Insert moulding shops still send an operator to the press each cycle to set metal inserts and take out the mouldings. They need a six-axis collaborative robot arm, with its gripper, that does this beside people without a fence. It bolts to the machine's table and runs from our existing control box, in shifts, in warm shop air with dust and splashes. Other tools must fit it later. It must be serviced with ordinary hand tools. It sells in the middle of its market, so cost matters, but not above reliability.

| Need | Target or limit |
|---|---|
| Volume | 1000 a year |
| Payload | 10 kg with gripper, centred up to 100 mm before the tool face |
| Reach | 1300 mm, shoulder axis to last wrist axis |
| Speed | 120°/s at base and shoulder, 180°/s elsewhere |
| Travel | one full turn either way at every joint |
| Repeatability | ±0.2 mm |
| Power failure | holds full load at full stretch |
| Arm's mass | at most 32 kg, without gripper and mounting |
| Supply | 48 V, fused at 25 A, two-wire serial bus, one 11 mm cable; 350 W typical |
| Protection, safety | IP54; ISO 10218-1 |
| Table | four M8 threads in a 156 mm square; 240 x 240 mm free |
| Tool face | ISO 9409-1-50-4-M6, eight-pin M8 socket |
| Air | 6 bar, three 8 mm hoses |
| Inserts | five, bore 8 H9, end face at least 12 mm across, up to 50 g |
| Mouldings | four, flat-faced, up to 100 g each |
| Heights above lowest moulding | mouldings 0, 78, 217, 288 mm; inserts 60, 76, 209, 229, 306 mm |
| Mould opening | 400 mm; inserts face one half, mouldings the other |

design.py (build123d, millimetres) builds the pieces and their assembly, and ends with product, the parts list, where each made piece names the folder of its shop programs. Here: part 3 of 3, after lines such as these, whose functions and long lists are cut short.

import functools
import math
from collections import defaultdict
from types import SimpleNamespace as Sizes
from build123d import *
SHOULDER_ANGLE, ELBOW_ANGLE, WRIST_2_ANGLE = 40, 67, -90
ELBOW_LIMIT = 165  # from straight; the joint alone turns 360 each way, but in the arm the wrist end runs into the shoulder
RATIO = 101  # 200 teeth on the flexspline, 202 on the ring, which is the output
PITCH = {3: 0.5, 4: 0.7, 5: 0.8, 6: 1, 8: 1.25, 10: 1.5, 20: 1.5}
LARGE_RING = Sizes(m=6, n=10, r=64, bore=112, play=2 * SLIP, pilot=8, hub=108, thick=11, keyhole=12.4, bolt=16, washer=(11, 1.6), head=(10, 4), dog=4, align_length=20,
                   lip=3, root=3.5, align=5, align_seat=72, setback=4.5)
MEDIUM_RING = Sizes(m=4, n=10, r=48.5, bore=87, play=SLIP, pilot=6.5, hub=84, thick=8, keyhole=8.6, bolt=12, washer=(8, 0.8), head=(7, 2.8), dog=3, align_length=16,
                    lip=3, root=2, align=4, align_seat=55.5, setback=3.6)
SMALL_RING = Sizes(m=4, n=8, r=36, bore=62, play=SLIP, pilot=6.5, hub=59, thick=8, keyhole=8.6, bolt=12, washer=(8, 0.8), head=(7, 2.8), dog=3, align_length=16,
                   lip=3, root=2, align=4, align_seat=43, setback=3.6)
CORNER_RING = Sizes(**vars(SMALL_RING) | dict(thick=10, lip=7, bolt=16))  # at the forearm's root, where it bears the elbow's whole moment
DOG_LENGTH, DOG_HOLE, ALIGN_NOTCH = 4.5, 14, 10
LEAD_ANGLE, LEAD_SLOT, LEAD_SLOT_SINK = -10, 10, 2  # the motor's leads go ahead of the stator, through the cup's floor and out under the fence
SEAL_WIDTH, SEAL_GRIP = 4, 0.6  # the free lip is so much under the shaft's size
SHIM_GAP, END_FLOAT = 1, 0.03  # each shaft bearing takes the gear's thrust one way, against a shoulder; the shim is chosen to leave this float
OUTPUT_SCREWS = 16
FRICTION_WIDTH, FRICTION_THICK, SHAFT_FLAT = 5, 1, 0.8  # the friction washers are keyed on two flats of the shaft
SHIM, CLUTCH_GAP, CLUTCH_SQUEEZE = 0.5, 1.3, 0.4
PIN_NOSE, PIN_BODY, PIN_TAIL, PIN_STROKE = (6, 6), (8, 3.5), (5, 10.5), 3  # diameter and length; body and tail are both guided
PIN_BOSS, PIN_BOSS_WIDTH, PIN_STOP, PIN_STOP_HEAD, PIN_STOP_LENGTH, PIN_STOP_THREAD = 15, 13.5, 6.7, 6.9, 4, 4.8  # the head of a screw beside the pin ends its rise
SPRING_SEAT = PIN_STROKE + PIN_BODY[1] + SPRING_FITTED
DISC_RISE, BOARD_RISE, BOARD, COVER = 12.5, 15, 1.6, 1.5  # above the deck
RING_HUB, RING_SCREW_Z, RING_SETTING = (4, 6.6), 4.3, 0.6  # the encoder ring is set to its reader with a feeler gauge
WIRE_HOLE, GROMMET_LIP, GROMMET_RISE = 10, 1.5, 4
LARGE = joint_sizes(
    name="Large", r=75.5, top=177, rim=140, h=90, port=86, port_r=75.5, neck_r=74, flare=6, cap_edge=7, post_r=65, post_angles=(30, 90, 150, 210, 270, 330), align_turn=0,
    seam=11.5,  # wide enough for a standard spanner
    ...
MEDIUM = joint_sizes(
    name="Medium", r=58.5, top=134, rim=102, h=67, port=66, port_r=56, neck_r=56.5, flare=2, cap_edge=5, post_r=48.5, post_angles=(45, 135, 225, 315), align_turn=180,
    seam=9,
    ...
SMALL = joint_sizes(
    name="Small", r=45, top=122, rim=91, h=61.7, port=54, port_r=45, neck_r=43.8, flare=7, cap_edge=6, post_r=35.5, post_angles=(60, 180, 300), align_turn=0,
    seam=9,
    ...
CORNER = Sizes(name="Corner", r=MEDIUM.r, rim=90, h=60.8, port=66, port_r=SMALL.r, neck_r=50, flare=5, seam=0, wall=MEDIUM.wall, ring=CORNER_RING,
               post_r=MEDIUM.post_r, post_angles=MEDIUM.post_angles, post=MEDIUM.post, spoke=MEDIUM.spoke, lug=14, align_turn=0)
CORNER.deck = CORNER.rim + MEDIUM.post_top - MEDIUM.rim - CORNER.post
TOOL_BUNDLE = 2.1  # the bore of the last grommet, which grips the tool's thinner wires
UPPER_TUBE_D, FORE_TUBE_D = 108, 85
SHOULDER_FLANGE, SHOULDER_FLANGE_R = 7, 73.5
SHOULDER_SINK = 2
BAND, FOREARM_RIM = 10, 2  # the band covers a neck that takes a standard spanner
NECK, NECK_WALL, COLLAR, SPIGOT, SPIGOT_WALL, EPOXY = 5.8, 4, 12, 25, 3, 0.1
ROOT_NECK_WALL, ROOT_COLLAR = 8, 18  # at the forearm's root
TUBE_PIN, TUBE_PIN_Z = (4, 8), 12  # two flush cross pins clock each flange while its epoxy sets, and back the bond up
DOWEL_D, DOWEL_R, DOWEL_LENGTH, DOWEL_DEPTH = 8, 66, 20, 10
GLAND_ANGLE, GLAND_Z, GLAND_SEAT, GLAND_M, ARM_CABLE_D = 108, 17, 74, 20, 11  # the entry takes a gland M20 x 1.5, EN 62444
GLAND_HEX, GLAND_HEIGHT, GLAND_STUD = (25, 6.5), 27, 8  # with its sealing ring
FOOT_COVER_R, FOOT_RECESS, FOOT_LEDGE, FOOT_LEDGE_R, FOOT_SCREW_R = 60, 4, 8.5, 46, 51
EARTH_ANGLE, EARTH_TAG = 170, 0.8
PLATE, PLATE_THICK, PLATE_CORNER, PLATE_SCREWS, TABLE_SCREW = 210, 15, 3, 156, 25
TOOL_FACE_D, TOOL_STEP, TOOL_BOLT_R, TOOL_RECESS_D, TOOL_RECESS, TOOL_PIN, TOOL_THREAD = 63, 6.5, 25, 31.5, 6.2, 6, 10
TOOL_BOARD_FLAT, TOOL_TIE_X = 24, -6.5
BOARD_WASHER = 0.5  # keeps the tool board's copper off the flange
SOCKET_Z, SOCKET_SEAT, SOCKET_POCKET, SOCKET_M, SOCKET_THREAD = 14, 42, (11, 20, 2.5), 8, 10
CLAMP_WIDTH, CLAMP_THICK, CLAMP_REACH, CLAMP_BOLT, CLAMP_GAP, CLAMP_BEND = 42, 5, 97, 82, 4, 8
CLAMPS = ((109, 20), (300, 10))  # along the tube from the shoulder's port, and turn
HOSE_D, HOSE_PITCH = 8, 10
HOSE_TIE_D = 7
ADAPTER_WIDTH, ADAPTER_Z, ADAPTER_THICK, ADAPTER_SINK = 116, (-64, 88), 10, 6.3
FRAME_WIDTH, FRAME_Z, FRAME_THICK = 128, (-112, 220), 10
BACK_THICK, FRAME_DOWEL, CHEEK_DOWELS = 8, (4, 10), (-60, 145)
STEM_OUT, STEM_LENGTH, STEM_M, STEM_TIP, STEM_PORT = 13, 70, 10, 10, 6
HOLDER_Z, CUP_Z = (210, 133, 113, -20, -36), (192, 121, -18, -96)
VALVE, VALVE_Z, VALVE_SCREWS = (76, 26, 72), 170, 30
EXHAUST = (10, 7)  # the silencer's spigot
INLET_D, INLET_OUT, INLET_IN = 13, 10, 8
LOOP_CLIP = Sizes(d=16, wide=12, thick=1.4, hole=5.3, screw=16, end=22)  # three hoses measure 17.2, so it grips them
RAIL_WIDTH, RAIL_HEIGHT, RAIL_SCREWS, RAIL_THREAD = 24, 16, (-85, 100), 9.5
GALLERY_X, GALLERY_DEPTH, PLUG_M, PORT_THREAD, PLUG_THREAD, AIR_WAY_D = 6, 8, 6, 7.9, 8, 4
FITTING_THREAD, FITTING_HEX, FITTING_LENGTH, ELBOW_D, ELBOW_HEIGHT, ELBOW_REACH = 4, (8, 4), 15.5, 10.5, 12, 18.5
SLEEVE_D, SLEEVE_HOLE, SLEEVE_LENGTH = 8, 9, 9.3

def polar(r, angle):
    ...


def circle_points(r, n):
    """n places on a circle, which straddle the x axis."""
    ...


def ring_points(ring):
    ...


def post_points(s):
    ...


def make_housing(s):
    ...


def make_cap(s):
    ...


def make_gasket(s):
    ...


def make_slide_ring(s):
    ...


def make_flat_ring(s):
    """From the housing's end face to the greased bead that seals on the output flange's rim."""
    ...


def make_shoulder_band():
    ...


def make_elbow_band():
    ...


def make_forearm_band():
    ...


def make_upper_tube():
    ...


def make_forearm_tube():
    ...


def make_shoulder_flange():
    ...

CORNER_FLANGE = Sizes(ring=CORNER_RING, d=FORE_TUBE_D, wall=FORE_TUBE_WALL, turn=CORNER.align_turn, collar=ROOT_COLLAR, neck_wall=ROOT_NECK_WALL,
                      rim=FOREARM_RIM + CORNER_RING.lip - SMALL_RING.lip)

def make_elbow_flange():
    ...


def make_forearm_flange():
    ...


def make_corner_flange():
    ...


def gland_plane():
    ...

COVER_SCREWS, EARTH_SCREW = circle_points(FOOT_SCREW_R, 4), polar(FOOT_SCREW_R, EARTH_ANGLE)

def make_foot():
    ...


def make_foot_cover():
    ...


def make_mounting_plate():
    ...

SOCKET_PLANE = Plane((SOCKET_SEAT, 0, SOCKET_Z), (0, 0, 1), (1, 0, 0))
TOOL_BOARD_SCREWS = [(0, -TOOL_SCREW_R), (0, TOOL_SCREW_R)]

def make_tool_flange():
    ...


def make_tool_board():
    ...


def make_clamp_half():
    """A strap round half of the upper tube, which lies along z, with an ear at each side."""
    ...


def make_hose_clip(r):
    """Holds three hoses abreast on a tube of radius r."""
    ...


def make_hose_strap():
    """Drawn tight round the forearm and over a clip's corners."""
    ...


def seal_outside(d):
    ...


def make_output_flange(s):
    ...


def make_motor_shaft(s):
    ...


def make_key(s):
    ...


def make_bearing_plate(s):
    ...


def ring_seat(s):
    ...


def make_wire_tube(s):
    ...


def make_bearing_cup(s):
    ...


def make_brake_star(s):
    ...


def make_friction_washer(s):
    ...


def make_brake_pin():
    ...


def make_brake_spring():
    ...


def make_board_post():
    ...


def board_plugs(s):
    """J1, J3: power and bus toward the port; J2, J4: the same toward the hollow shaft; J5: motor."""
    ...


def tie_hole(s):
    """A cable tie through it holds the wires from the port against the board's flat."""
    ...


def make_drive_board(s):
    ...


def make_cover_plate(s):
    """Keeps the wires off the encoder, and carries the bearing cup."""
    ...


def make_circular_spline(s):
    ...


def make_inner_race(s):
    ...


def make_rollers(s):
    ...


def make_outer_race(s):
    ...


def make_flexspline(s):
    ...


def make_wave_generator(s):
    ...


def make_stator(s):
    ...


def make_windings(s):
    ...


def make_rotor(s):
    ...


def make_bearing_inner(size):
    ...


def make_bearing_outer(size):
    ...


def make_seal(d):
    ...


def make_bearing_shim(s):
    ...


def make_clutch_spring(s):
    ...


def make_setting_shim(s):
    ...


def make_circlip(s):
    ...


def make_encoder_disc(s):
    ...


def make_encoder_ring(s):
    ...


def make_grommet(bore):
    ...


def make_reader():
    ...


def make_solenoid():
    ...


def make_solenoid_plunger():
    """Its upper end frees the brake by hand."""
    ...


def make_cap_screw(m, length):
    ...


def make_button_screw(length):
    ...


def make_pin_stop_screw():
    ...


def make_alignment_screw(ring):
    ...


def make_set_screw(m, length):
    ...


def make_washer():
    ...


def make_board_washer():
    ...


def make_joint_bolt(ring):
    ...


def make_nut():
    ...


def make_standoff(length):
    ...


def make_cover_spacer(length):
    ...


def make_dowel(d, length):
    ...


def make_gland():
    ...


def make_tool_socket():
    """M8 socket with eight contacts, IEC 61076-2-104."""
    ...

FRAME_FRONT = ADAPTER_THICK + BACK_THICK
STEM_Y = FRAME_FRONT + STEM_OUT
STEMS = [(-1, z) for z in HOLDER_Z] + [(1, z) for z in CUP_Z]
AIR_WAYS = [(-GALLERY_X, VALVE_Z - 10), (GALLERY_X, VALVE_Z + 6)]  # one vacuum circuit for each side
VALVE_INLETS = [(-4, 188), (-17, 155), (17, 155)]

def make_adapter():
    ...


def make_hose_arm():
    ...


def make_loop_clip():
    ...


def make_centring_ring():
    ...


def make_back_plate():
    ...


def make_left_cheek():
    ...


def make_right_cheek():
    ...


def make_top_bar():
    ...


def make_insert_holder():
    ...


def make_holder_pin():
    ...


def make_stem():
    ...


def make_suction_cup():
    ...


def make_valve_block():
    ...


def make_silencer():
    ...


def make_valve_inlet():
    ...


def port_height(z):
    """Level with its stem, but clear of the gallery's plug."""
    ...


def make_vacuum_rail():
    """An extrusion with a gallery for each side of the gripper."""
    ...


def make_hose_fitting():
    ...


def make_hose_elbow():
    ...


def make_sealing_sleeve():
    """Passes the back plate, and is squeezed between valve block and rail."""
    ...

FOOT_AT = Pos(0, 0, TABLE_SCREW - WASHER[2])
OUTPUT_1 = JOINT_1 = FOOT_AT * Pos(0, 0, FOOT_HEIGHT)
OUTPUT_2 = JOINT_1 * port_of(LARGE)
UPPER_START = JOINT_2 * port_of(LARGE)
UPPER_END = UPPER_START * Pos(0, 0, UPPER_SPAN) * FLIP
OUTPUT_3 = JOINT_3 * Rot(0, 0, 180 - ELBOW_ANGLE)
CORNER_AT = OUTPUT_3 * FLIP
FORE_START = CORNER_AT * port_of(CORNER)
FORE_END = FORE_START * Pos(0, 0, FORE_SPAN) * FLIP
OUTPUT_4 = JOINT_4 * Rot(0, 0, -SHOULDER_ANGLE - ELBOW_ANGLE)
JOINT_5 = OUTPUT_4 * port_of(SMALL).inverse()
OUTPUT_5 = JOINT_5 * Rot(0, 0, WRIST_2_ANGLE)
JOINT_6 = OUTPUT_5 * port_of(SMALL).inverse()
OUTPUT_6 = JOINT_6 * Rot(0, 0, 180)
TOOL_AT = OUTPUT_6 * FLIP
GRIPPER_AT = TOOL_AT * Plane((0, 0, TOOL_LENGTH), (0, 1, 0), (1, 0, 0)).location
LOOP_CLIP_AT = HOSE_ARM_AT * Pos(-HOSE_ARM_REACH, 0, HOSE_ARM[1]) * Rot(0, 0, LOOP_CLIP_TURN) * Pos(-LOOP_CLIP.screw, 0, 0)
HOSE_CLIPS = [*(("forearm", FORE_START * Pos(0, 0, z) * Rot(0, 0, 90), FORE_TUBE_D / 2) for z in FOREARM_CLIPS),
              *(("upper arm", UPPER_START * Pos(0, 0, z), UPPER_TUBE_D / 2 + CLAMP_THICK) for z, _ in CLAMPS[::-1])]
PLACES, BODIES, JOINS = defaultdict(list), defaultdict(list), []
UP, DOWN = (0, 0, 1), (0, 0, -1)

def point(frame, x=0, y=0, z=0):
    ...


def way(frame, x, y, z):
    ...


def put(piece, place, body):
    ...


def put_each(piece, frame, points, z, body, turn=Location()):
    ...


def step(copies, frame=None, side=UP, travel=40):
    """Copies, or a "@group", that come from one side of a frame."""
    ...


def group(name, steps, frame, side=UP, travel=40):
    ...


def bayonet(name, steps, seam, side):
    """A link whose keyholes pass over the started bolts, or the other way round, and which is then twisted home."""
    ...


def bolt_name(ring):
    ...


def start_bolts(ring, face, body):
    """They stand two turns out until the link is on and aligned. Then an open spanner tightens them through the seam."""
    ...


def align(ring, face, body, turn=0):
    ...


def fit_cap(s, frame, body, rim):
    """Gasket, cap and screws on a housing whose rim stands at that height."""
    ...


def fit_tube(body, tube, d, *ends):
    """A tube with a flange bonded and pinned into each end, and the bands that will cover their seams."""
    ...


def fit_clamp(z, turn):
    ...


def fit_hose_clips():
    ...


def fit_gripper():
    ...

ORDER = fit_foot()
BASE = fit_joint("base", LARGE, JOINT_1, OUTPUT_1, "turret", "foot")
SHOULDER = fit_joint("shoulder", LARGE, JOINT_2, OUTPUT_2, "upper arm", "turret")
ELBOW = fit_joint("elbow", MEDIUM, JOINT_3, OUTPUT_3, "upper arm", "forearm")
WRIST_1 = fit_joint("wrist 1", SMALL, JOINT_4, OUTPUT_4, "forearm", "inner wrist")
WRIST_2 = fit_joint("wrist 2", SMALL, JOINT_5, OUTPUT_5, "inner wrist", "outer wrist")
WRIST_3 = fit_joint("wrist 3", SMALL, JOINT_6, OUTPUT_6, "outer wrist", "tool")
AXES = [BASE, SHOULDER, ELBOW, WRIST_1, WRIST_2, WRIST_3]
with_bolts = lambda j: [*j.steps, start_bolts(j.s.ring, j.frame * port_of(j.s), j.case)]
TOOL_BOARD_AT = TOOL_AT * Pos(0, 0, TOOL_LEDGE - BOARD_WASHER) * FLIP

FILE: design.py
ORDER += [
    *bayonet("base joint", with_bolts(BASE), OUTPUT_1, UP), align(LARGE_RING, OUTPUT_1, "foot"),
    *bayonet("shoulder joint", SHOULDER.steps, OUTPUT_2, UP), align(LARGE_RING, OUTPUT_2, "turret"),
    *group("upper tube", fit_tube("upper arm", "Upper tube", UPPER_TUBE_D, (UPPER_START, "Shoulder", SHOULDER_FLANGE, 0), (UPPER_END, "Elbow", COLLAR, 0)), UPPER_START),
    align(LARGE_RING, UPPER_START, "upper arm"),
    step(put_each("Screw M6x16", UPPER_START, ring_points(LARGE_RING), SHOULDER_FLANGE - SHOULDER_SINK, "upper arm"), UPPER_START),
    *bayonet("elbow joint", with_bolts(ELBOW), UPPER_END, DOWN), align(MEDIUM_RING, UPPER_END, "upper arm", MEDIUM.align_turn),
    *bayonet("corner", [step(put("Corner housing", CORNER_AT, "forearm")), start_bolts(MEDIUM_RING, OUTPUT_3, "forearm"), start_bolts(CORNER_RING, FORE_START, "forearm"),
                        step(put_each(f"Standoff {CORNER.post}", CORNER_AT, post_points(CORNER), CORNER.deck, "forearm"), CORNER_AT, UP, 60)], OUTPUT_3, DOWN),
    align(MEDIUM_RING, OUTPUT_3, "forearm"),
    *bayonet("forearm tube", fit_tube("forearm", "Forearm tube", FORE_TUBE_D, (FORE_START, "Corner", ROOT_COLLAR, CORNER_FLANGE.rim), (FORE_END, "Forearm", COLLAR, FOREARM_RIM)), FORE_START, UP),
    align(CORNER_RING, FORE_START, "forearm"),
    *bayonet("wrist 1 joint", with_bolts(WRIST_1), FORE_END, DOWN), align(SMALL_RING, FORE_END, "forearm"),
    *bayonet("wrist 2 joint", with_bolts(WRIST_2), OUTPUT_4, DOWN), align(SMALL_RING, OUTPUT_4, "inner wrist"),
    *bayonet("wrist 3 joint", with_bolts(WRIST_3), OUTPUT_5, DOWN), align(SMALL_RING, OUTPUT_5, "outer wrist"),
    *bayonet("tool flange", [step(put("Tool flange", TOOL_AT, "tool")), step(put("Tool socket", TOOL_AT * SOCKET_PLANE.location, "tool"), TOOL_AT, (1, 0, 0)),
                             step(put_each("Board washer", TOOL_BOARD_AT, TOOL_BOARD_SCREWS, -BOARD_WASHER, "tool"), TOOL_BOARD_AT),
                             step(put("Tool board", TOOL_BOARD_AT, "tool"), TOOL_BOARD_AT), step(put_each("Board screw", TOOL_BOARD_AT, TOOL_BOARD_SCREWS, BOARD, "tool"), TOOL_BOARD_AT),
                             start_bolts(SMALL_RING, OUTPUT_6, "tool")], OUTPUT_6, DOWN), align(SMALL_RING, OUTPUT_6, "tool"),
    *(cap for j in AXES for cap in fit_cap(j.s, j.frame, j.case, j.s.rim)), *fit_cap(MEDIUM, CORNER_AT, "forearm", CORNER.rim),
    *(part for clamp in CLAMPS for part in fit_clamp(*clamp)), *fit_hose_clips(), *fit_gripper()]

# ---- Wiring ----
# 48 V, 1200 W from the control box, fused there at 25 A slow, comes in by the foot's gland and goes from board to board; the box also takes up the braking energy.
# At rated torque and speed base and shoulder each take 15.4 A, the elbow 10.9 A and a wrist 2.8 A (4.6 A at peak); the controller slows a move that asks over 23 A in all.
# To the elbow: AWG12 and XT60 (30 A). In the forearm: AWG16 and XT30 (15 A), behind 15 A on the elbow's board. In the wrist: AWG18, XT30 and MR30, behind 10 A on each board.
# The tool's AWG22 takes the third pole of that MR30, behind 2 A; the tool board has 1 A. The cable's earth core is screwed to the foot.
# Each 24 V brake solenoid gets the full 48 V for 0.1 s, and then 25 % of it by pulses, which is the 0.75 W that it bears all day.
# With its coil at 100 C it starts with 1.4 N against 0.3, and holds 0.58 N against 0.4.
# Each board makes its own 12 V (gate drivers) and 3.3 V (processor, both encoder readers, which are soldered to it),
# and feeds its motor by three leads: at peak 20 A through MR60, at the elbow 13.5 A through MR30, at the wrists 7 A through JST VH.
# At full speed the motors' back EMF is 43.5, 43.6 and 30 V. A second processor on each board watches the first, and can shut the bridge and drop the brake alone.
# When the 48 V fails, a capacitor on each board keeps the bridge's lower switches closed, which shorts the motor's windings.
# The stop buttons are in the control box and pendant: the drives brake, then the 48 V is cut and all brake pins rise.
# Every link is gripped at both ends: by the grommet over a hollow shaft, or by a tie on the board.
# The tool board gives 12 V, 0.6 A and six signals to the M8 socket
POWER_WIRES = [(12, 23), (12, 22.5), (12, 22), (16, 13.7), (18, 9.2), (18, 4.6), (22, 0.3)]  # AWG and amps, from the foot to the tool
BUNDLE = {12: 5.2, 16: 3.8, 18: 3.3, 22: 2.4}  # across a power pair of that AWG with the bus pair
FREE_LENGTHS = [((52, 34), 385, (75, 80)), ((66, 68), 295, (75, 80)), ((66, 68), 568, (50, 50)), ((50, 55), 725, (55, 60)),  # branches, trunk, branches
                ((48, 52), 185, (55, 60)), ((48, 52), 185, (55, 60)), ((48, 52), 128, (7, 25))]
VALVE_LOOPS = [[(-30, -58, 192), (-82, -55, 180), (-134, -42, 121), (-151, -25, 52)], [(-38, -56, 155), (-82, -55, 140), (-119, -42, 97), (-138, -25, 38)],
               [(-4, -62, 152), (-45, -74, 138), (-95, -55, 95), (-126, -30, 35)]]
WRIST_LOOP = [("tool", GRIPPER_AT, (-104, -20, -100)), ("forearm", FORE_END, (-42, 200, -160)), ("forearm", FORE_END, (-52, 290, -90)),  # it hangs under the wrist
              ("forearm", FORE_END, (-57, 245, -3)), ("forearm", FORE_END, (-57, 110, 25)), ("forearm", FORE_END, (-53, 28, 62))]
ELBOW_LOOP = [("forearm", FORE_START * Pos(-70, 50, 115) * Rot(0, 0, 45)), ("forearm", FORE_START * Pos(-120, 80, 60) * Rot(0, 0, 90)),
              ("upper arm", UPPER_END * Pos(58, -45, -135) * Rot(0, 45, 0)), ("upper arm", UPPER_END * Pos(80, -55, -75))]
HOSE_TIES = [("upper arm", UPPER_END * Pos(58, -70, -5) * Rot(0, -22, 0)), ("turret", OUTPUT_2 * Plane((-126, -20, 190), (0, 0, 1), (-1, 1, 0)).location)]
MOTOR_LEADS = {"Large": (14, 110), "Medium": (16, 85), "Small": (22, 85)}  # AWG and length
VALVE_CABLE, EARTH_LEAD, VACUUM_HOSE = 290, 60, 85
VALVE_CABLE_LOOP = [(48, -28, 35), (66, -28, -8), (90, -18, 50), (76, -12, 107)]
FOOT_SLACK, PORT_SLACK = [(20, 34, 15), (44, 0, 15), (22, -40, 15), (-22, -34, 16), (-26, -4, 18)], [(62, 26, 110), (32, 54, 92), (58, 26, 78)]  # loops that take up the twist of base and shoulder
WRIST_SLACK = [(42, 6, 54), (28, 28, 52), (40, 22, 72)]
TOOL_PINS = {"AI2": "white", "AI3": "brown", "DI1": "green", "DI0": "yellow", "+12V": "grey", "DO1": "pink", "DO0": "blue", "GND": "red"}

def board_end(j, side, tag, lengths, k):
    """Ends, holds and runs of link k's power and bus plugs under a cap: from the grommet over the hollow shaft, or from the tie at the board's flat."""
    s, refs = j.s, ("J2", "J4") if side == "shaft" else ("J1", "J3")
    x, y, z = (0, 0, s.cover_z + GROMMET_RISE + COVER / 2) if side == "shaft" else (s.board_flat + BUNDLE[POWER_WIRES[k][0]] / 2 + 0.1, tie_hole(s)[1], s.board_top - BOARD / 2)
    hold = {"at": point(j.frame, x, y, z)} | ({"by": j.grommet, "along": way(j.frame, *UP)} if side == "shaft" else {"tie": j.board, "along": way(j.frame, 0, 1, 0)})
    ends = {f"{kind} {tag}": {"board": j.board, "ref": ref, "fitted_in_place": side == "shaft"} for kind, ref in zip(("power", "bus"), refs)}
    if s is MEDIUM and side == "port":  # under this low cap the wires are soldered across the plug's cups
        ends[f"power {tag}"]["exit"] = way(j.frame, 1, 0, 0)
    arch = lambda px, py: point(j.frame, (x + px) / 2, (y + py) / 2, min(s.board_top + (38 if side == "shaft" else 29), s.top - 6))
    return ends, {tag: hold}, [[end, length, arch(*board_plugs(s)[ref]), tag] for end, ref, length in zip(ends, refs, lengths)]


def on_axis(j):
    return [point(j.frame, 0, 0, z) for z in (j.s.deck, 8)]


def in_port(j):
    return point(j.frame, j.s.port - 12, 2, j.s.h + 4)


def link_wires(k, power_a="power a", bus_a="bus a", power_b="power b", bus_b="bus b"):
    """Loose, fine-stranded PTFE wires, which bear the twist and slide in the hollow shafts."""
    (awg, amps), first, second = POWER_WIRES[k], 1 + 2 * (bus_a == power_a), 1 + 2 * (bus_b == power_b)
    plus, pole = ("+48V", 2) if k < 3 else ("+48V_ON>+48V", 2) if k < len(AXES) else ("+48V_TOOL", 3)
    return [[plus, f"{power_a}.{pole}", f"{power_b}.2", f"AWG{awg} red PTFE flex", amps], ["GND", f"{power_a}.1", f"{power_b}.1", f"AWG{awg} black PTFE flex", amps],
            ["BUS_A", f"{bus_a}.{first}", f"{bus_b}.{second}", "AWG26 white PTFE flex", 0.05], ["BUS_B", f"{bus_a}.{first + 1}", f"{bus_b}.{second + 1}", "AWG26 black PTFE flex", 0.05]]


def link(k, sides, points, **dress):
    a, b, (start, length, end) = AXES[k - 1], AXES[k], FREE_LENGTHS[k]
    (ends_a, holds_a, runs_a), (ends_b, holds_b, runs_b) = board_end(a, sides[0], "a", start, k), board_end(b, sides[1], "b", end, k)
    return {"name": f"To {b.name}", "after": f"@{b.name} joint", "ends": ends_a | ends_b, "holds": holds_a | holds_b, "runs": [*runs_a, {"via": ["a", length, *points, "b"], **dress}, *runs_b], "wires": link_wires(k)}


def later(some, after):
    """Ends or holds that are closed once their wires have been threaded up the hollow shaft."""
    return {name: one | {"after": after} for name, one in some.items()}


def foot_link():
    (outside, inside), length, end = FREE_LENGTHS[0]
    (ends, holds, runs), gland, (awg, amps) = board_end(BASE, "shaft", "b", end, 0), FOOT_AT * gland_plane().location, POWER_WIRES[0]
    ends, holds = later(ends, "@base joint"), later(holds, "@base joint")
    ends |= {"box": {"by": "open", "at": point(gland, 0, 0, 60), "out": way(gland, *DOWN)}, "strip": {"by": "strip", "at": point(gland, 0, 0, -26), "along": way(gland, *DOWN)}}
    ends["earth"] = {"on": "Screw M4x5-1", "by": "ring M4", "at": point(FOOT_AT, *EARTH_SCREW, FOOT_LEDGE), "out": way(FOOT_AT, *polar(-1, EARTH_ANGLE), 0), "row": UP}
    cores = [("GND", "black", amps), ("+48V", "red", amps), ("BUS_A", "white 0.14 mm2", 0.05), ("BUS_B", "black 0.14 mm2", 0.05), ("PE", "green-yellow", 0)]
    return {"name": "Arm cable", "after": "@foot", "ends": ends, "holds": holds | {"gland": {"by": "Cable gland-1", "at": point(gland, 0, 0, 8), "along": way(gland, *DOWN)}},
            "runs": [["box", outside, "gland", inside, "strip"], ["strip", length, *(point(FOOT_AT, *p) for p in FOOT_SLACK), *on_axis(BASE)[::-1], "b"], ["strip", EARTH_LEAD, "earth"], *runs],
            "wires": [*link_wires(0, "strip", "strip"), ["PE", "strip.5", "earth.1", "4 mm2 green-yellow flex"]],
            "cables": [{"kind": "5x4 screened robot cable", "d": ARM_CABLE_D, "from": "box", "to": "strip", "cores": [[net, str(k), str(k), *core] for k, (net, *core) in enumerate(cores, 1)]}]}


def tool_links():
    start, length, (tail, leads) = FREE_LENGTHS[6]
    ends, holds, runs = board_end(WRIST_3, "shaft", "a", start, 6)
    ends, holds = later(ends, "@tool flange"), later(holds, "@tool flange")
    holds["b"] = {"tie": "Tool board-1", "at": point(TOOL_BOARD_AT, TOOL_TIE_X, 0, BOARD + BUNDLE[POWER_WIRES[6][0]] / 2 + 0.1), "along": way(TOOL_BOARD_AT, 1, 0, 0)}
    socket = {"on": "Tool socket-1", "by": "lead", "at": point(TOOL_AT, SOCKET_SEAT - 6, 0, SOCKET_Z), "out": way(TOOL_AT, -1, 0, 0), "row": way(TOOL_AT, 0, 1, 0), "pitch": 0.8}
    return [{"name": "To tool", "after": "Board screw-1", "ends": ends | {"tool": {"board": "Tool board-1", "ref": "J1"}}, "holds": holds,
             "runs": [*runs, ["a", length, *on_axis(WRIST_3), "b", tail, "tool"]], "wires": link_wires(6, power_b="tool", bus_b="tool")},
            {"name": "Tool socket leads", "after": "Board screw-1", "ends": {"socket": socket, "tool": {"board": "Tool board-1", "ref": "J2", "fitted_in_place": True}}, "runs": [["socket", leads, "tool"]],
             "wires": [[net, f"socket.{k}", f"tool.{k}", f"AWG28 {colour} PTFE", 0.6 if net in ("+12V", "GND") else 0.1] for k, (net, colour) in enumerate(TOOL_PINS.items(), 1)]}]


def motor_leads(j):
    """They leave the rear end turn along the axis, and pass their slot straight while the stator goes in. Then they are bent outward under the fence, and get their plug."""
    s, slot = j.s, j.frame * Rot(0, 0, LEAD_ANGLE)
    root, level = (s.gap_r + s.stator_r) / 2 - 0.5, s.deck - 2
    start = {"on": j.windings, "by": "lead", "at": point(slot, root, 0, s.stack_top + s.end_turn), "out": way(slot, *UP), "row": way(slot, 0, 1, 0), "pitch": 2.5}
    route = [point(slot, s.brake_r + 2, 0, level), point(slot, s.board_flat + 5, 0, s.board_top - 4), point(j.frame, s.board_flat - 3, s.plug_y[2], s.board_top + 25)]
    return {"name": f"{j.name.capitalize()} motor", "after": j.windings, "ends": {"motor": start, "drive": {"board": j.board, "ref": "J5", "fitted_in_place": True, "after": j.cover}},
            "runs": [["motor", MOTOR_LEADS[s.name][1], *route, "drive"]],
            "wires": [[net, f"motor.{k}", f"drive.{k}", f"AWG{MOTOR_LEADS[s.name][0]} {colour} PTFE flex", s.motor_amps]
                      for k, (net, colour) in enumerate(zip("UVW", ("yellow", "green", "blue")), 1)]}


def vacuum_hose(k, side, z):
    """A half loop in front of the frame, from its fitting on the rail to the elbow on stem k. Both ends push in from the front."""
    rail, stem = (GALLERY_X, FRAME_FRONT + RAIL_HEIGHT + FITTING_LENGTH), (FRAME_WIDTH / 2 - FRAME_THICK - ELBOW_HEIGHT, STEM_Y + ELBOW_REACH)
    end = lambda on, x, y, height: {"on": on, "by": "fitting", "at": point(GRIPPER_AT, side * x, y, height), "out": way(GRIPPER_AT, 0, 1, 0)}
    crown = point(GRIPPER_AT, side * (rail[0] + stem[0]) / 2, rail[1] + 0.38 * VACUUM_HOSE, z)
    return {"name": f"Vacuum hose {k}", "ends": {"rail": end(f"Hose fitting-{k}", *rail, port_height(z)), "stem": end(f"Hose elbow-{k}", *stem, z)}, "runs": [["rail", VACUUM_HOSE, crown, "stem"]],
            "cables": [{"kind": "PU hose 4x2.5", "d": 4, "from": "rail", "to": "stem"}]}


def valve_cable():
    plug = {"on": "Tool socket-1", "by": "M8 8", "at": point(TOOL_AT, SOCKET_SEAT + 9, 0, SOCKET_Z), "out": way(TOOL_AT, 1, 0, 0), "exit": way(GRIPPER_AT, 1, 0, 0)}
    lead = {"on": "Valve block-1", "by": "lead", "at": point(GRIPPER_AT, VALVE[0] / 2, -8, VALVE_Z - 28), "out": way(GRIPPER_AT, 1, 0, 0)}
    return {"name": "Valve cable", "ends": {"plug": plug, "valves": lead}, "runs": [["plug", VALVE_CABLE, *(point(GRIPPER_AT, *p) for p in VALVE_CABLE_LOOP), "valves"]],
            "cables": [{"kind": "8x0.14 cable", "d": 4.5, "from": "plug", "to": "valves", "amps": 0.3}]}


def air_line(k):
    """The cell's air for the gripper: clamped on the hose arm, clipped along the outside of the arm, and with free loops at the wrist and the elbow."""
    (x, z), beside, (across, up) = VALVE_INLETS[k], HOSE_PITCH * (1 - k), polar((LOOP_CLIP.d - HOSE_D) / 2, 180 + 120 * k)
    clipped = lambda clips: [[body, point(frame, beside, r + HOSE_D, 0), way(frame, *DOWN)] for body, frame, r in clips]
    elbow, shoulder = ([body, point(frame, HOSE_D * (1 - k)), way(frame, *UP)] for body, frame in HOSE_TIES)
    return {"d": HOSE_D, "finish": "clear" if k else "black plastic", "through": [
        ["tool", point(GRIPPER_AT, x, ADAPTER_THICK - VALVE[1] - INLET_OUT, z), way(GRIPPER_AT, 0, -1, 0)], *(["tool", point(GRIPPER_AT, *p)] for p in VALVE_LOOPS[k]),
        ["tool", point(LOOP_CLIP_AT, across, 0, LOOP_CLIP.thick + LOOP_CLIP.d / 2 + up), way(LOOP_CLIP_AT, 0, -1, 0)],
        *([body, point(frame, px + (beside if body == "forearm" else -beside), py, pz)] for body, frame, (px, py, pz) in WRIST_LOOP),
        *clipped(HOSE_CLIPS[:2]), *([body, point(frame, beside)] for body, frame in ELBOW_LOOP), elbow, *clipped(HOSE_CLIPS[2:]),
        ["upper arm", point(UPPER_START, 45 + beside, 92, -10)], ["turret", point(OUTPUT_2, -75, -70, 180 + beside)], shoulder, ["turret", point(HOSE_TIES[1][1], beside, 0, 27)]]}


def hose_tie(body, frame):
    """A turn of rubber cord that keeps the three hoses together."""
    reach = (HOSE_D + HOSE_TIE_D) / 2
    turn = [(x + math.copysign(HOSE_D, x), y) for x, y in circle_points(reach, 10)]
    return {"d": HOSE_TIE_D, "finish": "black rubber", "through": [[body, point(frame, x, y)] for x, y in turn + turn[:1]]}


HARNESSES = [
    foot_link(), link(1, ("port", "shaft"), [*(point(JOINT_1, *p) for p in PORT_SLACK), *on_axis(SHOULDER)[::-1]]),
    link(2, ("port", "port"), [in_port(SHOULDER), point(UPPER_START, 0, 0, 40), point(UPPER_END, 0, 0, 40), in_port(ELBOW)], cover="ties"),
    link(3, ("shaft", "port"), [*on_axis(ELBOW), point(CORNER_AT, 12, 0, CORNER.h - 18), point(FORE_START, 0, 0, 20), point(FORE_END, 0, 0, 40), in_port(WRIST_1)]),
    link(4, ("shaft", "port"), [*on_axis(WRIST_1), *(point(JOINT_5, *p) for p in WRIST_SLACK)]),
    link(5, ("shaft", "port"), [*on_axis(WRIST_2), *(point(JOINT_6, *p) for p in WRIST_SLACK)]),
    *tool_links(), *map(motor_leads, AXES), valve_cable(),
    *(vacuum_hose(k, *stem) for k, stem in enumerate(STEMS, 1))]

# ---- What each piece is made of, or bought as ----
GREY, BLUE, BRIGHT = "#8d8b84 paint", "#a9c8e6 plastic", "aluminium"
ALLOY, RUBBER = "aluminium 6061-T6", "rubber NBR"


def made(material, finish, *names):
    return {name: {"folder": name.lower().replace(" ", "_"), "material": material, "finish": finish} for name in names}


def bought(name, material, finish, grams, **more):
    return {"bought": name, "material": material, "finish": finish, "grams": round(grams, 1), **more}


def thread(male, m, start, end, at=(0, 0), pitch=None):
    return {"male": male, "d": m, "pitch": pitch or PITCH[m], "from": [*at, start], "to": [*at, end]}


def grommet(bore):
    return bought(f"split rubber grommet for a hole of {WIRE_HOLE}, bore {bore}", "rubber", "black rubber", 0.5)


def joint_pieces(s):
    n, (d, outside, width) = s.name, s.bearing
    gear = f"strain wave reducer, high-torque hat type with crossed roller bearing, size {s.gear}, 100 to 1"
    motor = f"frameless torque motor {2 * s.stator_r:g} x {s.stack}, bore {s.rotor_bore}, {s.motor_torque} N m at {s.speed * RATIO // 6} rpm, 48 V {s.motor_amps} A"
    bearing, tube_bearing = ("sealed thin section ball bearing {} x {} x {}".format(*size) + play for size, play in ((s.bearing, ""), (s.tube_bearing, ", C3")))
    race_z = s.spline_z + s.spline
    steel = lambda name, grams, **more: bought(name, "bearing steel", "bright steel", grams, **more)
    seal = lambda d: bought(f"rotary shaft seal {d} x {seal_outside(d)} x {SEAL_WIDTH}, nbr", "rubber", "black rubber", d / 10)
    spring = lambda name, grams: bought(name, "spring steel", "bright steel", grams, flexible=True)
    return {
        **made("aluminium A356", GREY, f"{n} housing"), **made("PP", BLUE, f"{n} cap"),  # the castings are heat-treated to T6 before they are machined
        **made("foam", "black rubber", f"{n} gasket"), **made(RUBBER, "black rubber", f"{n} flat ring"),
        **made("PTFE", "white plastic", f"{n} slide ring"), **made("aluminium 7075-T6", BRIGHT, f"{n} output flange"), **made(ALLOY, BRIGHT, f"{n} bearing plate", f"{n} wire tube", f"{n} bearing cup"),
        **made("alloy steel 42CrMo4", "bright steel", f"{n} motor shaft"), **made("spring steel", "bright steel", f"{n} brake star"), **made("phosphor bronze", "bronze", f"{n} friction washer"),
        **made("aluminium 5052-H32", BRIGHT, f"{n} cover plate"), **made("FR4", "green", f"{n} drive board"),
        f"{n} flexspline": steel(gear, 0.1 * s.gear_grams), f"{n} circular spline": steel(gear, 0.13 * s.gear_grams), f"{n} wave generator": steel(gear, 0.11 * s.gear_grams),
        f"{n} outer race": steel(gear, 0.36 * s.gear_grams), f"{n} rollers": steel(gear, 0.05 * s.gear_grams),
        f"{n} inner race": steel(gear, 0.25 * s.gear_grams, threads=[thread(False, s.screw, race_z, race_z + 2 * s.screw + 1.5, p) for p in circle_points(s.out_r, OUTPUT_SCREWS)]),
        f"{n} stator": bought(motor, "laminated silicon steel", "steel", 0.53 * s.motor_grams), f"{n} windings": bought(motor, "copper, potted", "copper", 0.18 * s.motor_grams),
        f"{n} rotor": bought(motor, "steel ring with neodymium magnets", "nickel", 0.29 * s.motor_grams),
        f"{n} bearing inner ring": steel(bearing, d * width / 25), f"{n} bearing outer ring": steel(bearing, outside * width / 22),
        f"{n} tube bearing inner ring": steel(tube_bearing, s.tube_bearing[0] / 6), f"{n} tube bearing outer ring": steel(tube_bearing, s.tube_bearing[1] / 6),
        f"{n} motor seal": seal(d), f"{n} output seal": seal(s.shaft_end),
        f"{n} bearing shim": bought(f"steel shim ring {outside - 3} x {outside}, about {SHIM_GAP} thick, from a set in steps of 0.02", "steel", "bright steel", outside / 30),
        f"{n} clutch spring": spring(f"wave spring washer for {s.shaft_end} mm shaft, {s.clutch[2]} N at {CLUTCH_GAP} high", d * s.clutch[1] / 8),
        f"{n} setting shim": bought(f"steel shim ring {s.shaft_end} x {s.shaft_end + 2 * FRICTION_WIDTH}, about {SHIM} thick, from a set in steps of 0.05", "steel", "bright steel", s.shaft_end / 14),
        f"{n} circlip": bought(f"shaft circlip DIN 471 {s.shaft_end} x {s.clip[1]}", "spring steel", "blackened steel", s.shaft_end / 10),
        f"{n} grommet": grommet(s.bundle),
        f"{n} encoder disc": bought(f"optical encoder disc {2 * s.disc_r} on hub, bore {s.shaft_end}", "aluminium", "nickel", s.disc_r / 4),
        f"{n} encoder ring": bought(f"magnetic absolute encoder ring {2 * s.magnet_r:g}, bore {s.tube_bearing[0]}", "steel", "blackened steel", s.magnet_r ** 2 / 17,
                                    threads=[thread(False, 3, 0, 0) | {"from": [ring_seat(s) + RING_HUB[0], 0, RING_SCREW_Z], "to": [ring_seat(s), 0, RING_SCREW_Z]}])}


CAP_SCREWS = [(3, 20), (3, 25), (4, 5), (4, 12), (4, 16), (4, 20), (4, 25), (4, 30), (4, 35), (5, 8), (5, 20), (5, 35), (6, 12), (6, 16)]
SOLENOID_NAME = "push solenoid 24 V, 3 W, frame 20 x 12 x 11, 0.6 N at a stroke of 4, holds 4 N, board mount"
PIECES = {
    **joint_pieces(LARGE), **joint_pieces(MEDIUM), **joint_pieces(SMALL), **made("aluminium A356", GREY, "Corner housing"),
    **made(ALLOY, BRIGHT, "Mounting plate", "Foot", "Shoulder flange", "Elbow flange", "Corner flange", "Forearm flange", "Tool flange", "Adapter", "Centring ring", "Top bar"),
    **made("aluminium 6063-T6", BRIGHT, "Upper tube", "Forearm tube", "Vacuum rail"), **made("aluminium 5052-H32", BRIGHT, "Foot cover"), **made("aluminium 5052-H32", "black paint", "Clamp half"),
    **made(RUBBER, "black rubber", "Shoulder band", "Elbow band", "Forearm band"), **made("FR4", "green", "Tool board"),
    **made("alloy steel 42CrMo4", "bright steel", "Brake pin"), **made("stainless spring steel 301", "stainless steel", "Brake spring"),
    **made("brass C360", "brass", "Board post", "Holder pin"), "Tool grommet": grommet(TOOL_BUNDLE),
    **made(ALLOY, "black anodised", "Back plate", "Left cheek", "Right cheek", "Hose arm"), **made("acetal (POM)", "white plastic", "Insert holder"),
    "Solenoid": bought(SOLENOID_NAME, "zinc steel", "zinc steel", 10), "Solenoid plunger": bought(SOLENOID_NAME, "steel", "steel", 2),
    "Motor encoder reader": bought("reflective optical encoder reader with index, 3.3 V, board mount", "epoxy", "brown plastic", 0.3),
    "Output encoder reader": bought("magnetic absolute encoder reader, 18 bit, SPI, 3.3 V, board mount", "epoxy", "black plastic", 0.3),
    **{f"Screw M{m}x{length}": {"bought": f"ISO4762 M{m}x{length}", "finish": "blackened steel"} for m, length in CAP_SCREWS},
    **{f"Standoff {length}": bought(f"nickel-plated brass board spacer M3, {length} high, with a stud of 6", "brass", "nickel", 0.22 * length,
                                    threads=[thread(True, 3, 0, -6), thread(False, 3, length, length - 7)]) for length in (LARGE.post, MEDIUM.post, SMALL.post)},
    **{f"Standoff {length}": bought(f"nickel-plated brass board spacer M3, {length} high, tapped through", "brass", "nickel", 0.18 * length,
                                    threads=[thread(False, 3, length, 0)]) for length in (LARGE.cover_rise, SMALL.cover_rise)},
    **{bolt_name(r): bought(f"hexagon bolt with captive washer M{r.m} x {r.bolt}, ISO 10644, 10.9", "steel", "zinc steel", grams, threads=[thread(True, r.m, 0, r.washer[1] - r.bolt)])
       for r, grams in ((LARGE_RING, 7), (SMALL_RING, 2.1), (CORNER_RING, 2.4))},
    **{f"Alignment screw M{r.align}": bought(f"socket cap screw M{r.align} x {r.align_length} with dog point {r.dog} h8 x {DOG_LENGTH}, 10.9", "steel", "zinc steel", grams,
                                             threads=[thread(True, r.align, 0, DOG_LENGTH - r.align_length)]) for r, grams in ((LARGE_RING, 4.4), (SMALL_RING, 2.3))},
    **{f"Key {wide}": bought(f"parallel key DIN 6885 A {wide} x {wide} x {long}", "steel", "bright steel", wide * wide * long / 140) for wide, long in (LARGE.key, SMALL.key)},
    "Pin stop screw": bought(f"button head screw with collar M3 x {PIN_STOP_LENGTH}, 10.9", "steel", "blackened steel", 0.5, threads=[thread(True, 3, 0, -PIN_STOP_LENGTH)]),
    "Cap screw": {"bought": "ISO7380 M3x8"}, "Board screw": {"bought": "ISO7380 M3x8"}, "Cover screw": {"bought": "ISO7380 M3x6"},
    "Encoder set screw": {"bought": "ISO4026 M3x4"}, "Rail plug": {"bought": "ISO4026 M6x6"}, "Board washer": {"bought": f"nylon washer 3.2 x 7 x {BOARD_WASHER}", "material": "PA6", "finish": "white plastic"},
    "Clamp screw": {"bought": "ISO4762 M8x30", "finish": "stainless steel"}, "Clamp nut": {"bought": "ISO7040 M8"}, "Washer": {"bought": "ISO7089 M8"},
    "Foot screw": {"bought": "ISO4762 M8x25", "finish": "blackened steel"}, "Table screw": {"bought": "ISO4762 M8x25", "finish": "blackened steel", "hosted": True},
    "Foot dowel": {"bought": "ISO2338 8x20"}, "Tool dowel": {"bought": "ISO2338 6x12"}, "Frame dowel": {"bought": "ISO2338 4x10"}, "Tube pin": {"bought": "ISO2338 4x8", "finish": "stainless steel"},
    "Blanking screw": {"bought": "ISO4762 M6x10", "finish": "stainless steel"},
    **{f"{link} hose clip": bought(f"self-adhesive holder for three hoses of {HOSE_D}", "PA6", "black plastic", 5) for link in ("Forearm", "Upper arm")},
    "Hose strap": bought("cable tie 4.8 x 370, nylon, 220 N", "PA6", "black plastic", 2.5, flexible=True),
    "Loop clip": bought("nylon P-clip 16 mm, 12 wide, M5, black", "PA6", "black plastic", 1.6),
    "Cable gland": bought("cable gland M20 x 1.5, cable 7 to 13 mm, nylon, IP68", "PA6", "black plastic", 12.8, threads=[thread(True, GLAND_M, 0, -GLAND_STUD)]),
    "Tool socket": bought("circular connector M8 A, 8 pins, panel, front mount with leads, 30 V, 1.5 A", "brass", "nickel", 5, threads=[thread(True, SOCKET_M, 0, -6, pitch=1)]),
    "Stem": bought("suction stem M10 with M5 port and M5 tip", "aluminium", BRIGHT, 20,
                   threads=[thread(True, STEM_M, 0, -FRAME_THICK), thread(True, 5, STEM_LENGTH, STEM_LENGTH + STEM_TIP), thread(False, 5, -FRAME_THICK, STEM_PORT - FRAME_THICK)]),
    "Suction cup": bought("bellows suction cup 30 with M5 nipple", "rubber", "black rubber", 8, threads=[thread(False, 5, 0, 12)]),
    "Valve block": bought("twin vacuum ejector block with blow-off, 6 bar, 12 V valves, M8 lead", "PA6-GF30", "black plastic", 156),
    "Silencer": bought(f"plug-in silencer, spigot {EXHAUST[0]}, porous", "HDPE", "white plastic", 4),
    "Valve inlet": bought(f"push-in cartridge for hose {HOSE_D}", "brass", "nickel", 6),
    "Hose fitting": bought("push-in fitting M5 for hose 4, with sealing ring", "brass", "nickel", 5, threads=[thread(True, 5, 0, -FITTING_THREAD)]),
    "Hose elbow": bought("push-in elbow M5 for hose 4, swivelling, with sealing ring", "PBT-GF30", "black plastic", 5.2, threads=[thread(True, 5, 0, -FITTING_THREAD)]),
    "Sealing sleeve": bought(f"nbr tube {SLEEVE_D} x {AIR_WAY_D}, cut to length", "rubber", "black rubber", 0.5)}


def copies(name, piece):
    return [place * piece for place in PLACES[name]]


def hinges(j):
    """The axis itself, its motor shaft, the star that slips on it, and the brake's solenoid and pin. At base and shoulder the housing turns about a standing output."""
    parent, child = (j.driven, j.case) if j.s is LARGE else (j.case, j.driven)
    axis = {"at": point(j.frame, 0, 0, j.s.race_z), "axis": way(j.frame, *UP)}
    stroke = {"type": "slide", "on": j.case, "at": point(j.brake, 0, 0, j.s.deck), "axis": axis["axis"], "range": [0, PIN_STROKE]}
    travel = [ELBOW_ANGLE - ELBOW_LIMIT, ELBOW_ANGLE + ELBOW_LIMIT] if j is ELBOW else [-360, 360]
    return [{"name": j.name, "type": "hinge", "on": parent, "moves": child, **axis, "range": travel},
            {"name": j.rotor_body, "type": "hinge", "on": j.case, "moves": j.rotor_body, **axis},
            {"name": f"{j.name} star", "type": "hinge", "on": j.rotor_body, "moves": f"{j.name} star", **axis, "holds_by": [j.washer, j.star]},  # slips once the pin stops it
            {"name": f"{j.name} solenoid", "moves": f"{j.name} solenoid", **stroke, "holds_by": [j.solenoid, j.plunger]},  # held only while the coil has current
            {"name": j.pin_body, "moves": j.pin_body, **stroke}]


if __name__ == "__main__":
    assembly = Compound(children=[
        *copies("Mounting plate", make_mounting_plate()),  # Mounting plate
        *copies("Foot", make_foot()),  # Foot
        *copies("Foot cover", make_foot_cover()),  # Foot cover
        *copies("Large housing", make_housing(LARGE)),  # Large housing
        *copies("Large cap", make_cap(LARGE)),  # Large cap
        *copies("Large gasket", make_gasket(LARGE)),  # Large gasket
        *copies("Large slide ring", make_slide_ring(LARGE)),  # Large slide ring
        *copies("Large flat ring", make_flat_ring(LARGE)),  # Large flat ring
        *copies("Large output flange", make_output_flange(LARGE)),  # Large output flange
        *copies("Large wire tube", make_wire_tube(LARGE)),  # Large wire tube
        *copies("Large motor shaft", make_motor_shaft(LARGE)),  # Large motor shaft
        *copies("Large bearing plate", make_bearing_plate(LARGE)),  # Large bearing plate
        *copies("Large brake star", make_brake_star(LARGE)),  # Large brake star
        *copies("Large drive board", make_drive_board(LARGE)),  # Large drive board
        *copies("Large cover plate", make_cover_plate(LARGE)),  # Large cover plate
        *copies("Large bearing cup", make_bearing_cup(LARGE)),  # Large bearing cup
        *copies("Large grommet", make_grommet(LARGE.bundle)),  # Large grommet
        *copies("Large flexspline", make_flexspline(LARGE)),  # Large flexspline
        *copies("Large circular spline", make_circular_spline(LARGE)),  # Large circular spline
        *copies("Large wave generator", make_wave_generator(LARGE)),  # Large wave generator
        *copies("Large outer race", make_outer_race(LARGE)),  # Large outer race
        *copies("Large inner race", make_inner_race(LARGE)),  # Large inner race
        *copies("Large rollers", make_rollers(LARGE)),  # Large rollers
        *copies("Large stator", make_stator(LARGE)),  # Large stator
        *copies("Large windings", make_windings(LARGE)),  # Large windings
        *copies("Large rotor", make_rotor(LARGE)),  # Large rotor
        *copies("Large bearing shim", make_bearing_shim(LARGE)),  # Large bearing shim
        *copies("Large clutch spring", make_clutch_spring(LARGE)),  # Large clutch spring
        *copies("Large friction washer", make_friction_washer(LARGE)),  # Large friction washer
        *copies("Large setting shim", make_setting_shim(LARGE)),  # Large setting shim
        *copies("Large circlip", make_circlip(LARGE)),  # Large circlip
        *copies("Large encoder disc", make_encoder_disc(LARGE)),  # Large encoder disc
        *copies("Large encoder ring", make_encoder_ring(LARGE)),  # Large encoder ring
        *copies("Large bearing inner ring", make_bearing_inner(LARGE.bearing)),  # Large bearing inner ring
        *copies("Large bearing outer ring", make_bearing_outer(LARGE.bearing)),  # Large bearing outer ring
        *copies("Large tube bearing inner ring", make_bearing_inner(LARGE.tube_bearing)),  # Large tube bearing inner ring
        *copies("Large tube bearing outer ring", make_bearing_outer(LARGE.tube_bearing)),  # Large tube bearing outer ring
        *copies("Large motor seal", make_seal(LARGE.bearing[0])),  # Large motor seal
        *copies("Large output seal", make_seal(LARGE.shaft_end)),  # Large output seal
        *copies("Medium housing", make_housing(MEDIUM)),  # Medium housing
        *copies("Medium cap", make_cap(MEDIUM)),  # Medium cap
        *copies("Medium gasket", make_gasket(MEDIUM)),  # Medium gasket
        *copies("Medium slide ring", make_slide_ring(MEDIUM)),  # Medium slide ring
        *copies("Medium flat ring", make_flat_ring(MEDIUM)),  # Medium flat ring
        *copies("Medium output flange", make_output_flange(MEDIUM)),  # Medium output flange
        *copies("Medium wire tube", make_wire_tube(MEDIUM)),  # Medium wire tube
        *copies("Medium motor shaft", make_motor_shaft(MEDIUM)),  # Medium motor shaft
        *copies("Medium bearing plate", make_bearing_plate(MEDIUM)),  # Medium bearing plate
        *copies("Medium brake star", make_brake_star(MEDIUM)),  # Medium brake star
        *copies("Medium drive board", make_drive_board(MEDIUM)),  # Medium drive board
        *copies("Medium cover plate", make_cover_plate(MEDIUM)),  # Medium cover plate
        *copies("Medium bearing cup", make_bearing_cup(MEDIUM)),  # Medium bearing cup
        *copies("Medium grommet", make_grommet(MEDIUM.bundle)),  # Medium grommet
        *copies("Medium flexspline", make_flexspline(MEDIUM)),  # Medium flexspline
        *copies("Medium circular spline", make_circular_spline(MEDIUM)),  # Medium circular spline
        *copies("Medium wave generator", make_wave_generator(MEDIUM)),  # Medium wave generator
        *copies("Medium outer race", make_outer_race(MEDIUM)),  # Medium outer race
        *copies("Medium inner race", make_inner_race(MEDIUM)),  # Medium inner race
        *copies("Medium rollers", make_rollers(MEDIUM)),  # Medium rollers
        *copies("Medium stator", make_stator(MEDIUM)),  # Medium stator
        *copies("Medium windings", make_windings(MEDIUM)),  # Medium windings
        *copies("Medium rotor", make_rotor(MEDIUM)),  # Medium rotor
        *copies("Medium bearing shim", make_bearing_shim(MEDIUM)),  # Medium bearing shim
        *copies("Medium clutch spring", make_clutch_spring(MEDIUM)),  # Medium clutch spring
        *copies("Medium friction washer", make_friction_washer(MEDIUM)),  # Medium friction washer
        *copies("Medium setting shim", make_setting_shim(MEDIUM)),  # Medium setting shim
        *copies("Medium circlip", make_circlip(MEDIUM)),  # Medium circlip
        *copies("Medium encoder disc", make_encoder_disc(MEDIUM)),  # Medium encoder disc
        *copies("Medium encoder ring", make_encoder_ring(MEDIUM)),  # Medium encoder ring
        *copies("Medium bearing inner ring", make_bearing_inner(MEDIUM.bearing)),  # Medium bearing inner ring
        *copies("Medium bearing outer ring", make_bearing_outer(MEDIUM.bearing)),  # Medium bearing outer ring
        *copies("Medium tube bearing inner ring", make_bearing_inner(MEDIUM.tube_bearing)),  # Medium tube bearing inner ring
        *copies("Medium tube bearing outer ring", make_bearing_outer(MEDIUM.tube_bearing)),  # Medium tube bearing outer ring
        *copies("Medium motor seal", make_seal(MEDIUM.bearing[0])),  # Medium motor seal
        *copies("Medium output seal", make_seal(MEDIUM.shaft_end)),  # Medium output seal
        *copies("Small housing", make_housing(SMALL)),  # Small housing
        *copies("Small cap", make_cap(SMALL)),  # Small cap
        *copies("Small gasket", make_gasket(SMALL)),  # Small gasket
        *copies("Small slide ring", make_slide_ring(SMALL)),  # Small slide ring
        *copies("Small flat ring", make_flat_ring(SMALL)),  # Small flat ring
        *copies("Small output flange", make_output_flange(SMALL)),  # Small output flange
        *copies("Small wire tube", make_wire_tube(SMALL)),  # Small wire tube
        *copies("Small motor shaft", make_motor_shaft(SMALL)),  # Small motor shaft
        *copies("Small bearing plate", make_bearing_plate(SMALL)),  # Small bearing plate
        *copies("Small brake star", make_brake_star(SMALL)),  # Small brake star
        *copies("Small drive board", make_drive_board(SMALL)),  # Small drive board
        *copies("Small cover plate", make_cover_plate(SMALL)),  # Small cover plate
        *copies("Small bearing cup", make_bearing_cup(SMALL)),  # Small bearing cup
        *copies("Small grommet", make_grommet(SMALL.bundle)),  # Small grommet
        *copies("Small flexspline", make_flexspline(SMALL)),  # Small flexspline
        *copies("Small circular spline", make_circular_spline(SMALL)),  # Small circular spline
        *copies("Small wave generator", make_wave_generator(SMALL)),  # Small wave generator
        *copies("Small outer race", make_outer_race(SMALL)),  # Small outer race
        *copies("Small inner race", make_inner_race(SMALL)),  # Small inner race
        *copies("Small rollers", make_rollers(SMALL)),  # Small rollers
        *copies("Small stator", make_stator(SMALL)),  # Small stator
        *copies("Small windings", make_windings(SMALL)),  # Small windings
        *copies("Small rotor", make_rotor(SMALL)),  # Small rotor
        *copies("Small bearing shim", make_bearing_shim(SMALL)),  # Small bearing shim
        *copies("Small clutch spring", make_clutch_spring(SMALL)),  # Small clutch spring
        *copies("Small friction washer", make_friction_washer(SMALL)),  # Small friction washer
        *copies("Small setting shim", make_setting_shim(SMALL)),  # Small setting shim
        *copies("Small circlip", make_circlip(SMALL)),  # Small circlip
        *copies("Small encoder disc", make_encoder_disc(SMALL)),  # Small encoder disc
        *copies("Small encoder ring", make_encoder_ring(SMALL)),  # Small encoder ring
        *copies("Small bearing inner ring", make_bearing_inner(SMALL.bearing)),  # Small bearing inner ring
        *copies("Small bearing outer ring", make_bearing_outer(SMALL.bearing)),  # Small bearing outer ring
        *copies("Small tube bearing inner ring", make_bearing_inner(SMALL.tube_bearing)),  # Small tube bearing inner ring
        *copies("Small tube bearing outer ring", make_bearing_outer(SMALL.tube_bearing)),  # Small tube bearing outer ring
        *copies("Small motor seal", make_seal(SMALL.bearing[0])),  # Small motor seal
        *copies("Small output seal", make_seal(SMALL.shaft_end)),  # Small output seal
        *copies("Corner housing", make_housing(CORNER)),  # Corner housing
        *copies("Upper tube", make_upper_tube()),  # Upper tube
        *copies("Shoulder flange", make_shoulder_flange()),  # Shoulder flange
        *copies("Elbow flange", make_elbow_flange()),  # Elbow flange
        *copies("Shoulder band", make_shoulder_band()),  # Shoulder band
        *copies("Elbow band", make_elbow_band()),  # Elbow band
        *copies("Forearm tube", make_forearm_tube()),  # Forearm tube
        *copies("Corner flange", make_corner_flange()),  # Corner flange

        *copies("Forearm flange", make_forearm_flange()),  # Forearm flange
        *copies("Forearm band", make_forearm_band()),  # Forearm band
        *copies("Tool flange", make_tool_flange()),  # Tool flange
        *copies("Tool grommet", make_grommet(TOOL_BUNDLE)),  # Tool grommet
        *copies("Tool board", make_tool_board()),  # Tool board
        *copies("Tool socket", make_tool_socket()),  # Tool socket
        *copies("Board post", make_board_post()),  # Board post
        *copies("Brake pin", make_brake_pin()),  # Brake pin
        *copies("Brake spring", make_brake_spring()),  # Brake spring
        *copies("Solenoid", make_solenoid()),  # Solenoid
        *copies("Solenoid plunger", make_solenoid_plunger()),  # Solenoid plunger
        *copies("Clamp half", make_clamp_half()),  # Clamp half
        *copies("Forearm hose clip", make_hose_clip(FORE_TUBE_D / 2)),  # Forearm hose clip
        *copies("Upper arm hose clip", make_hose_clip(UPPER_TUBE_D / 2 + CLAMP_THICK)),  # Upper arm hose clip
        *copies("Hose strap", make_hose_strap()),  # Hose strap
        *copies("Hose arm", make_hose_arm()),  # Hose arm
        *copies("Loop clip", make_loop_clip()),  # Loop clip
        *copies("Adapter", make_adapter()),  # Adapter
        *copies("Centring ring", make_centring_ring()),  # Centring ring
        *copies("Back plate", make_back_plate()),  # Back plate
        *copies("Left cheek", make_left_cheek()),  # Left cheek
        *copies("Right cheek", make_right_cheek()),  # Right cheek
        *copies("Top bar", make_top_bar()),  # Top bar
        *copies("Insert holder", make_insert_holder()),  # Insert holder
        *copies("Holder pin", make_holder_pin()),  # Holder pin
        *copies("Stem", make_stem()),  # Stem
        *copies("Suction cup", make_suction_cup()),  # Suction cup
        *copies("Valve block", make_valve_block()),  # Valve block
        *copies("Silencer", make_silencer()),  # Silencer
        *copies("Valve inlet", make_valve_inlet()),  # Valve inlet
        *copies("Vacuum rail", make_vacuum_rail()),  # Vacuum rail
        *copies("Hose fitting", make_hose_fitting()),  # Hose fitting
        *copies("Hose elbow", make_hose_elbow()),  # Hose elbow
        *copies("Sealing sleeve", make_sealing_sleeve()),  # Sealing sleeve
        *copies("Motor encoder reader", make_reader()),  # Motor encoder reader
        *copies("Output encoder reader", make_reader()),  # Output encoder reader
        *copies("Cable gland", make_gland()),  # Cable gland
        *copies("Joint bolt M6", make_joint_bolt(LARGE_RING)),  # Joint bolt M6
        *copies("Joint bolt M4", make_joint_bolt(SMALL_RING)),  # Joint bolt M4
        *copies("Corner bolt", make_joint_bolt(CORNER_RING)),  # Corner bolt
        *copies("Alignment screw M5", make_alignment_screw(LARGE_RING)),  # Alignment screw M5
        *copies("Alignment screw M4", make_alignment_screw(SMALL_RING)),  # Alignment screw M4
        *copies("Key 3", make_key(LARGE)),  # Key 3
        *copies("Key 2", make_key(SMALL)),  # Key 2
        *copies("Pin stop screw", make_pin_stop_screw()),  # Pin stop screw
        *copies("Cap screw", make_button_screw(8)),  # Cap screw
        *copies("Board screw", make_button_screw(8)),  # Board screw
        *copies("Board washer", make_board_washer()),  # Board washer
        *copies("Cover screw", make_button_screw(6)),  # Cover screw
        *copies("Encoder set screw", make_set_screw(3, 4)),  # Encoder set screw
        *copies("Rail plug", make_set_screw(PLUG_M, 6)),  # Rail plug
        *copies("Clamp screw", make_cap_screw(8, 30)),  # Clamp screw
        *copies("Washer", make_washer()),  # Washer
        *copies("Clamp nut", make_nut()),  # Clamp nut
        *copies("Foot screw", make_cap_screw(8, 25)),  # Foot screw
        *copies("Table screw", make_cap_screw(8, TABLE_SCREW)),  # Table screw
        *copies("Foot dowel", make_dowel(DOWEL_D, DOWEL_LENGTH)),  # Foot dowel
        *copies("Tool dowel", make_dowel(TOOL_PIN, 12)),  # Tool dowel
        *copies("Frame dowel", make_dowel(*FRAME_DOWEL)),  # Frame dowel
        *copies("Tube pin", make_dowel(*TUBE_PIN)),  # Tube pin
        *copies("Blanking screw", make_cap_screw(6, 10)),  # Blanking screw
        *copies("Screw M3x20", make_cap_screw(3, 20)),  # Screw M3x20
        *copies("Screw M3x25", make_cap_screw(3, 25)),  # Screw M3x25
        *copies("Screw M4x5", make_cap_screw(4, 5)),  # Screw M4x5
        *copies("Screw M4x12", make_cap_screw(4, 12)),  # Screw M4x12
        *copies("Screw M4x16", make_cap_screw(4, 16)),  # Screw M4x16
        *copies("Screw M4x20", make_cap_screw(4, 20)),  # Screw M4x20
        *copies("Screw M4x25", make_cap_screw(4, 25)),  # Screw M4x25
        *copies("Screw M4x30", make_cap_screw(4, 30)),  # Screw M4x30
        *copies("Screw M4x35", make_cap_screw(4, 35)),  # Screw M4x35
        *copies("Screw M5x8", make_cap_screw(5, 8)),  # Screw M5x8
        *copies("Screw M5x20", make_cap_screw(5, 20)),  # Screw M5x20
        *copies("Screw M5x35", make_cap_screw(5, 35)),  # Screw M5x35
        *copies("Screw M6x12", make_cap_screw(6, 12)),  # Screw M6x12
        *copies("Screw M6x16", make_cap_screw(6, 16)),  # Screw M6x16
        *copies("Standoff 12", make_cover_spacer(SMALL.cover_rise)),  # Standoff 12
        *copies("Standoff 15", make_cover_spacer(LARGE.cover_rise)),  # Standoff 15
        *copies("Standoff 42", make_standoff(MEDIUM.post)),  # Standoff 42
        *copies("Standoff 45", make_standoff(SMALL.post)),  # Standoff 45
        *copies("Standoff 53", make_standoff(LARGE.post)),  # Standoff 53
    ])

    product = {
        "name": "Six-axis collaborative robot arm, 10 kg, 1300 mm",
        "yearly": 1000,
        "pieces": PIECES,
        "bodies": dict(BODIES),
        "joins": JOINS,
        "joints": [joint for j in AXES for joint in hinges(j)],
        "couples": [{"follows": j.rotor_body, "drive": j.name, "ratio": -RATIO if j.s is LARGE else RATIO, "between": [j.cam, j.spline], "unit": True} for j in AXES],
        "followers": [{"joint": j.pin_body, "between": [j.pin, j.plunger], "toward": 1} for j in AXES],
        "stops": [{"joint": f"{j.name} solenoid", "at": at, "between": [j.plunger, j.solenoid]} for j in AXES for at in (0, PIN_STROKE)]
                 + [{"joint": j.pin_body, "at": PIN_STROKE, "between": [j.pin, j.stop]} for j in AXES],
        "springs": [{"copy": j.spring, "from": [j.case, point(j.brake, 0, 0, j.s.deck - SPRING_SEAT)], "to": [j.pin_body, point(j.brake, 0, 0, j.pin_z - PIN_BODY[1])]} for j in AXES],
        # rated: the motor's lasting torque x 101 x 0.8; peak: the controller's limit
        "drives": [{"joint": j.name, "by": [j.stator, j.rotor], "rated": j.s.rated, "peak": j.s.peak, "speed": j.s.speed, "brake": True} for j in AXES],
        "tools": [{"on": "Tool flange-1", "at": point(GRIPPER_AT), "payload_kg": 10}],
        "harnesses": HARNESSES,
        "cables": [air_line(k) for k in range(len(VALVE_INLETS))] + [hose_tie(*tie) for tie in HOSE_TIES],
        "order": ORDER,
        "show": [{"move": {"base": -3, "wrist 2": -3}, "seconds": 0.5},  # take the mouldings from one half of the mould
                 {"move": {"base": 4, "wrist 2": 4}, "seconds": 0.6},  # set the inserts in the other
                 {"move": {"base": 0, "shoulder": 45, "elbow": -35, "wrist 1": 10, "wrist 2": 0}, "seconds": 1},  # leave the mould
                 {"move": {"base": 100, "shoulder": 15, "elbow": -10, "wrist 1": 95, "wrist 2": 30, "wrist 3": 90}, "seconds": 1.5},  # hand the mouldings over
                 {"move": {"base": 60, "shoulder": 35, "elbow": -20, "wrist 1": 30, "wrist 2": 80, "wrist 3": -90}, "seconds": 2},  # fetch new inserts
                 {"move": {j.name: 0 for j in AXES}, "seconds": 1.4}],
        "stands": False,  # it is bolted to the machine's table
        "mounted": ["Mounting plate-1", *(f"Table screw-{k}" for k in (1, 2, 3, 4))],
        "part_of": "insert moulding cell",
        "spec": {"grams": 28900 + 4500, "volts": 48, "watts": 350, "ip": 54,
                 "flows": [{"of": "air", "bar": 0.8, "bore": 2, "in": point(GRIPPER_AT, side * GALLERY_X, FRAME_FRONT + RAIL_HEIGHT + FITTING_LENGTH - 1, ports[-1]),  # vacuum, through the rail
                            "out": point(GRIPPER_AT, x, ADAPTER_THICK + 1, z)} for side, ports, (x, z) in zip((-1, 1), (HOLDER_Z, CUP_Z), AIR_WAYS)]},
    }
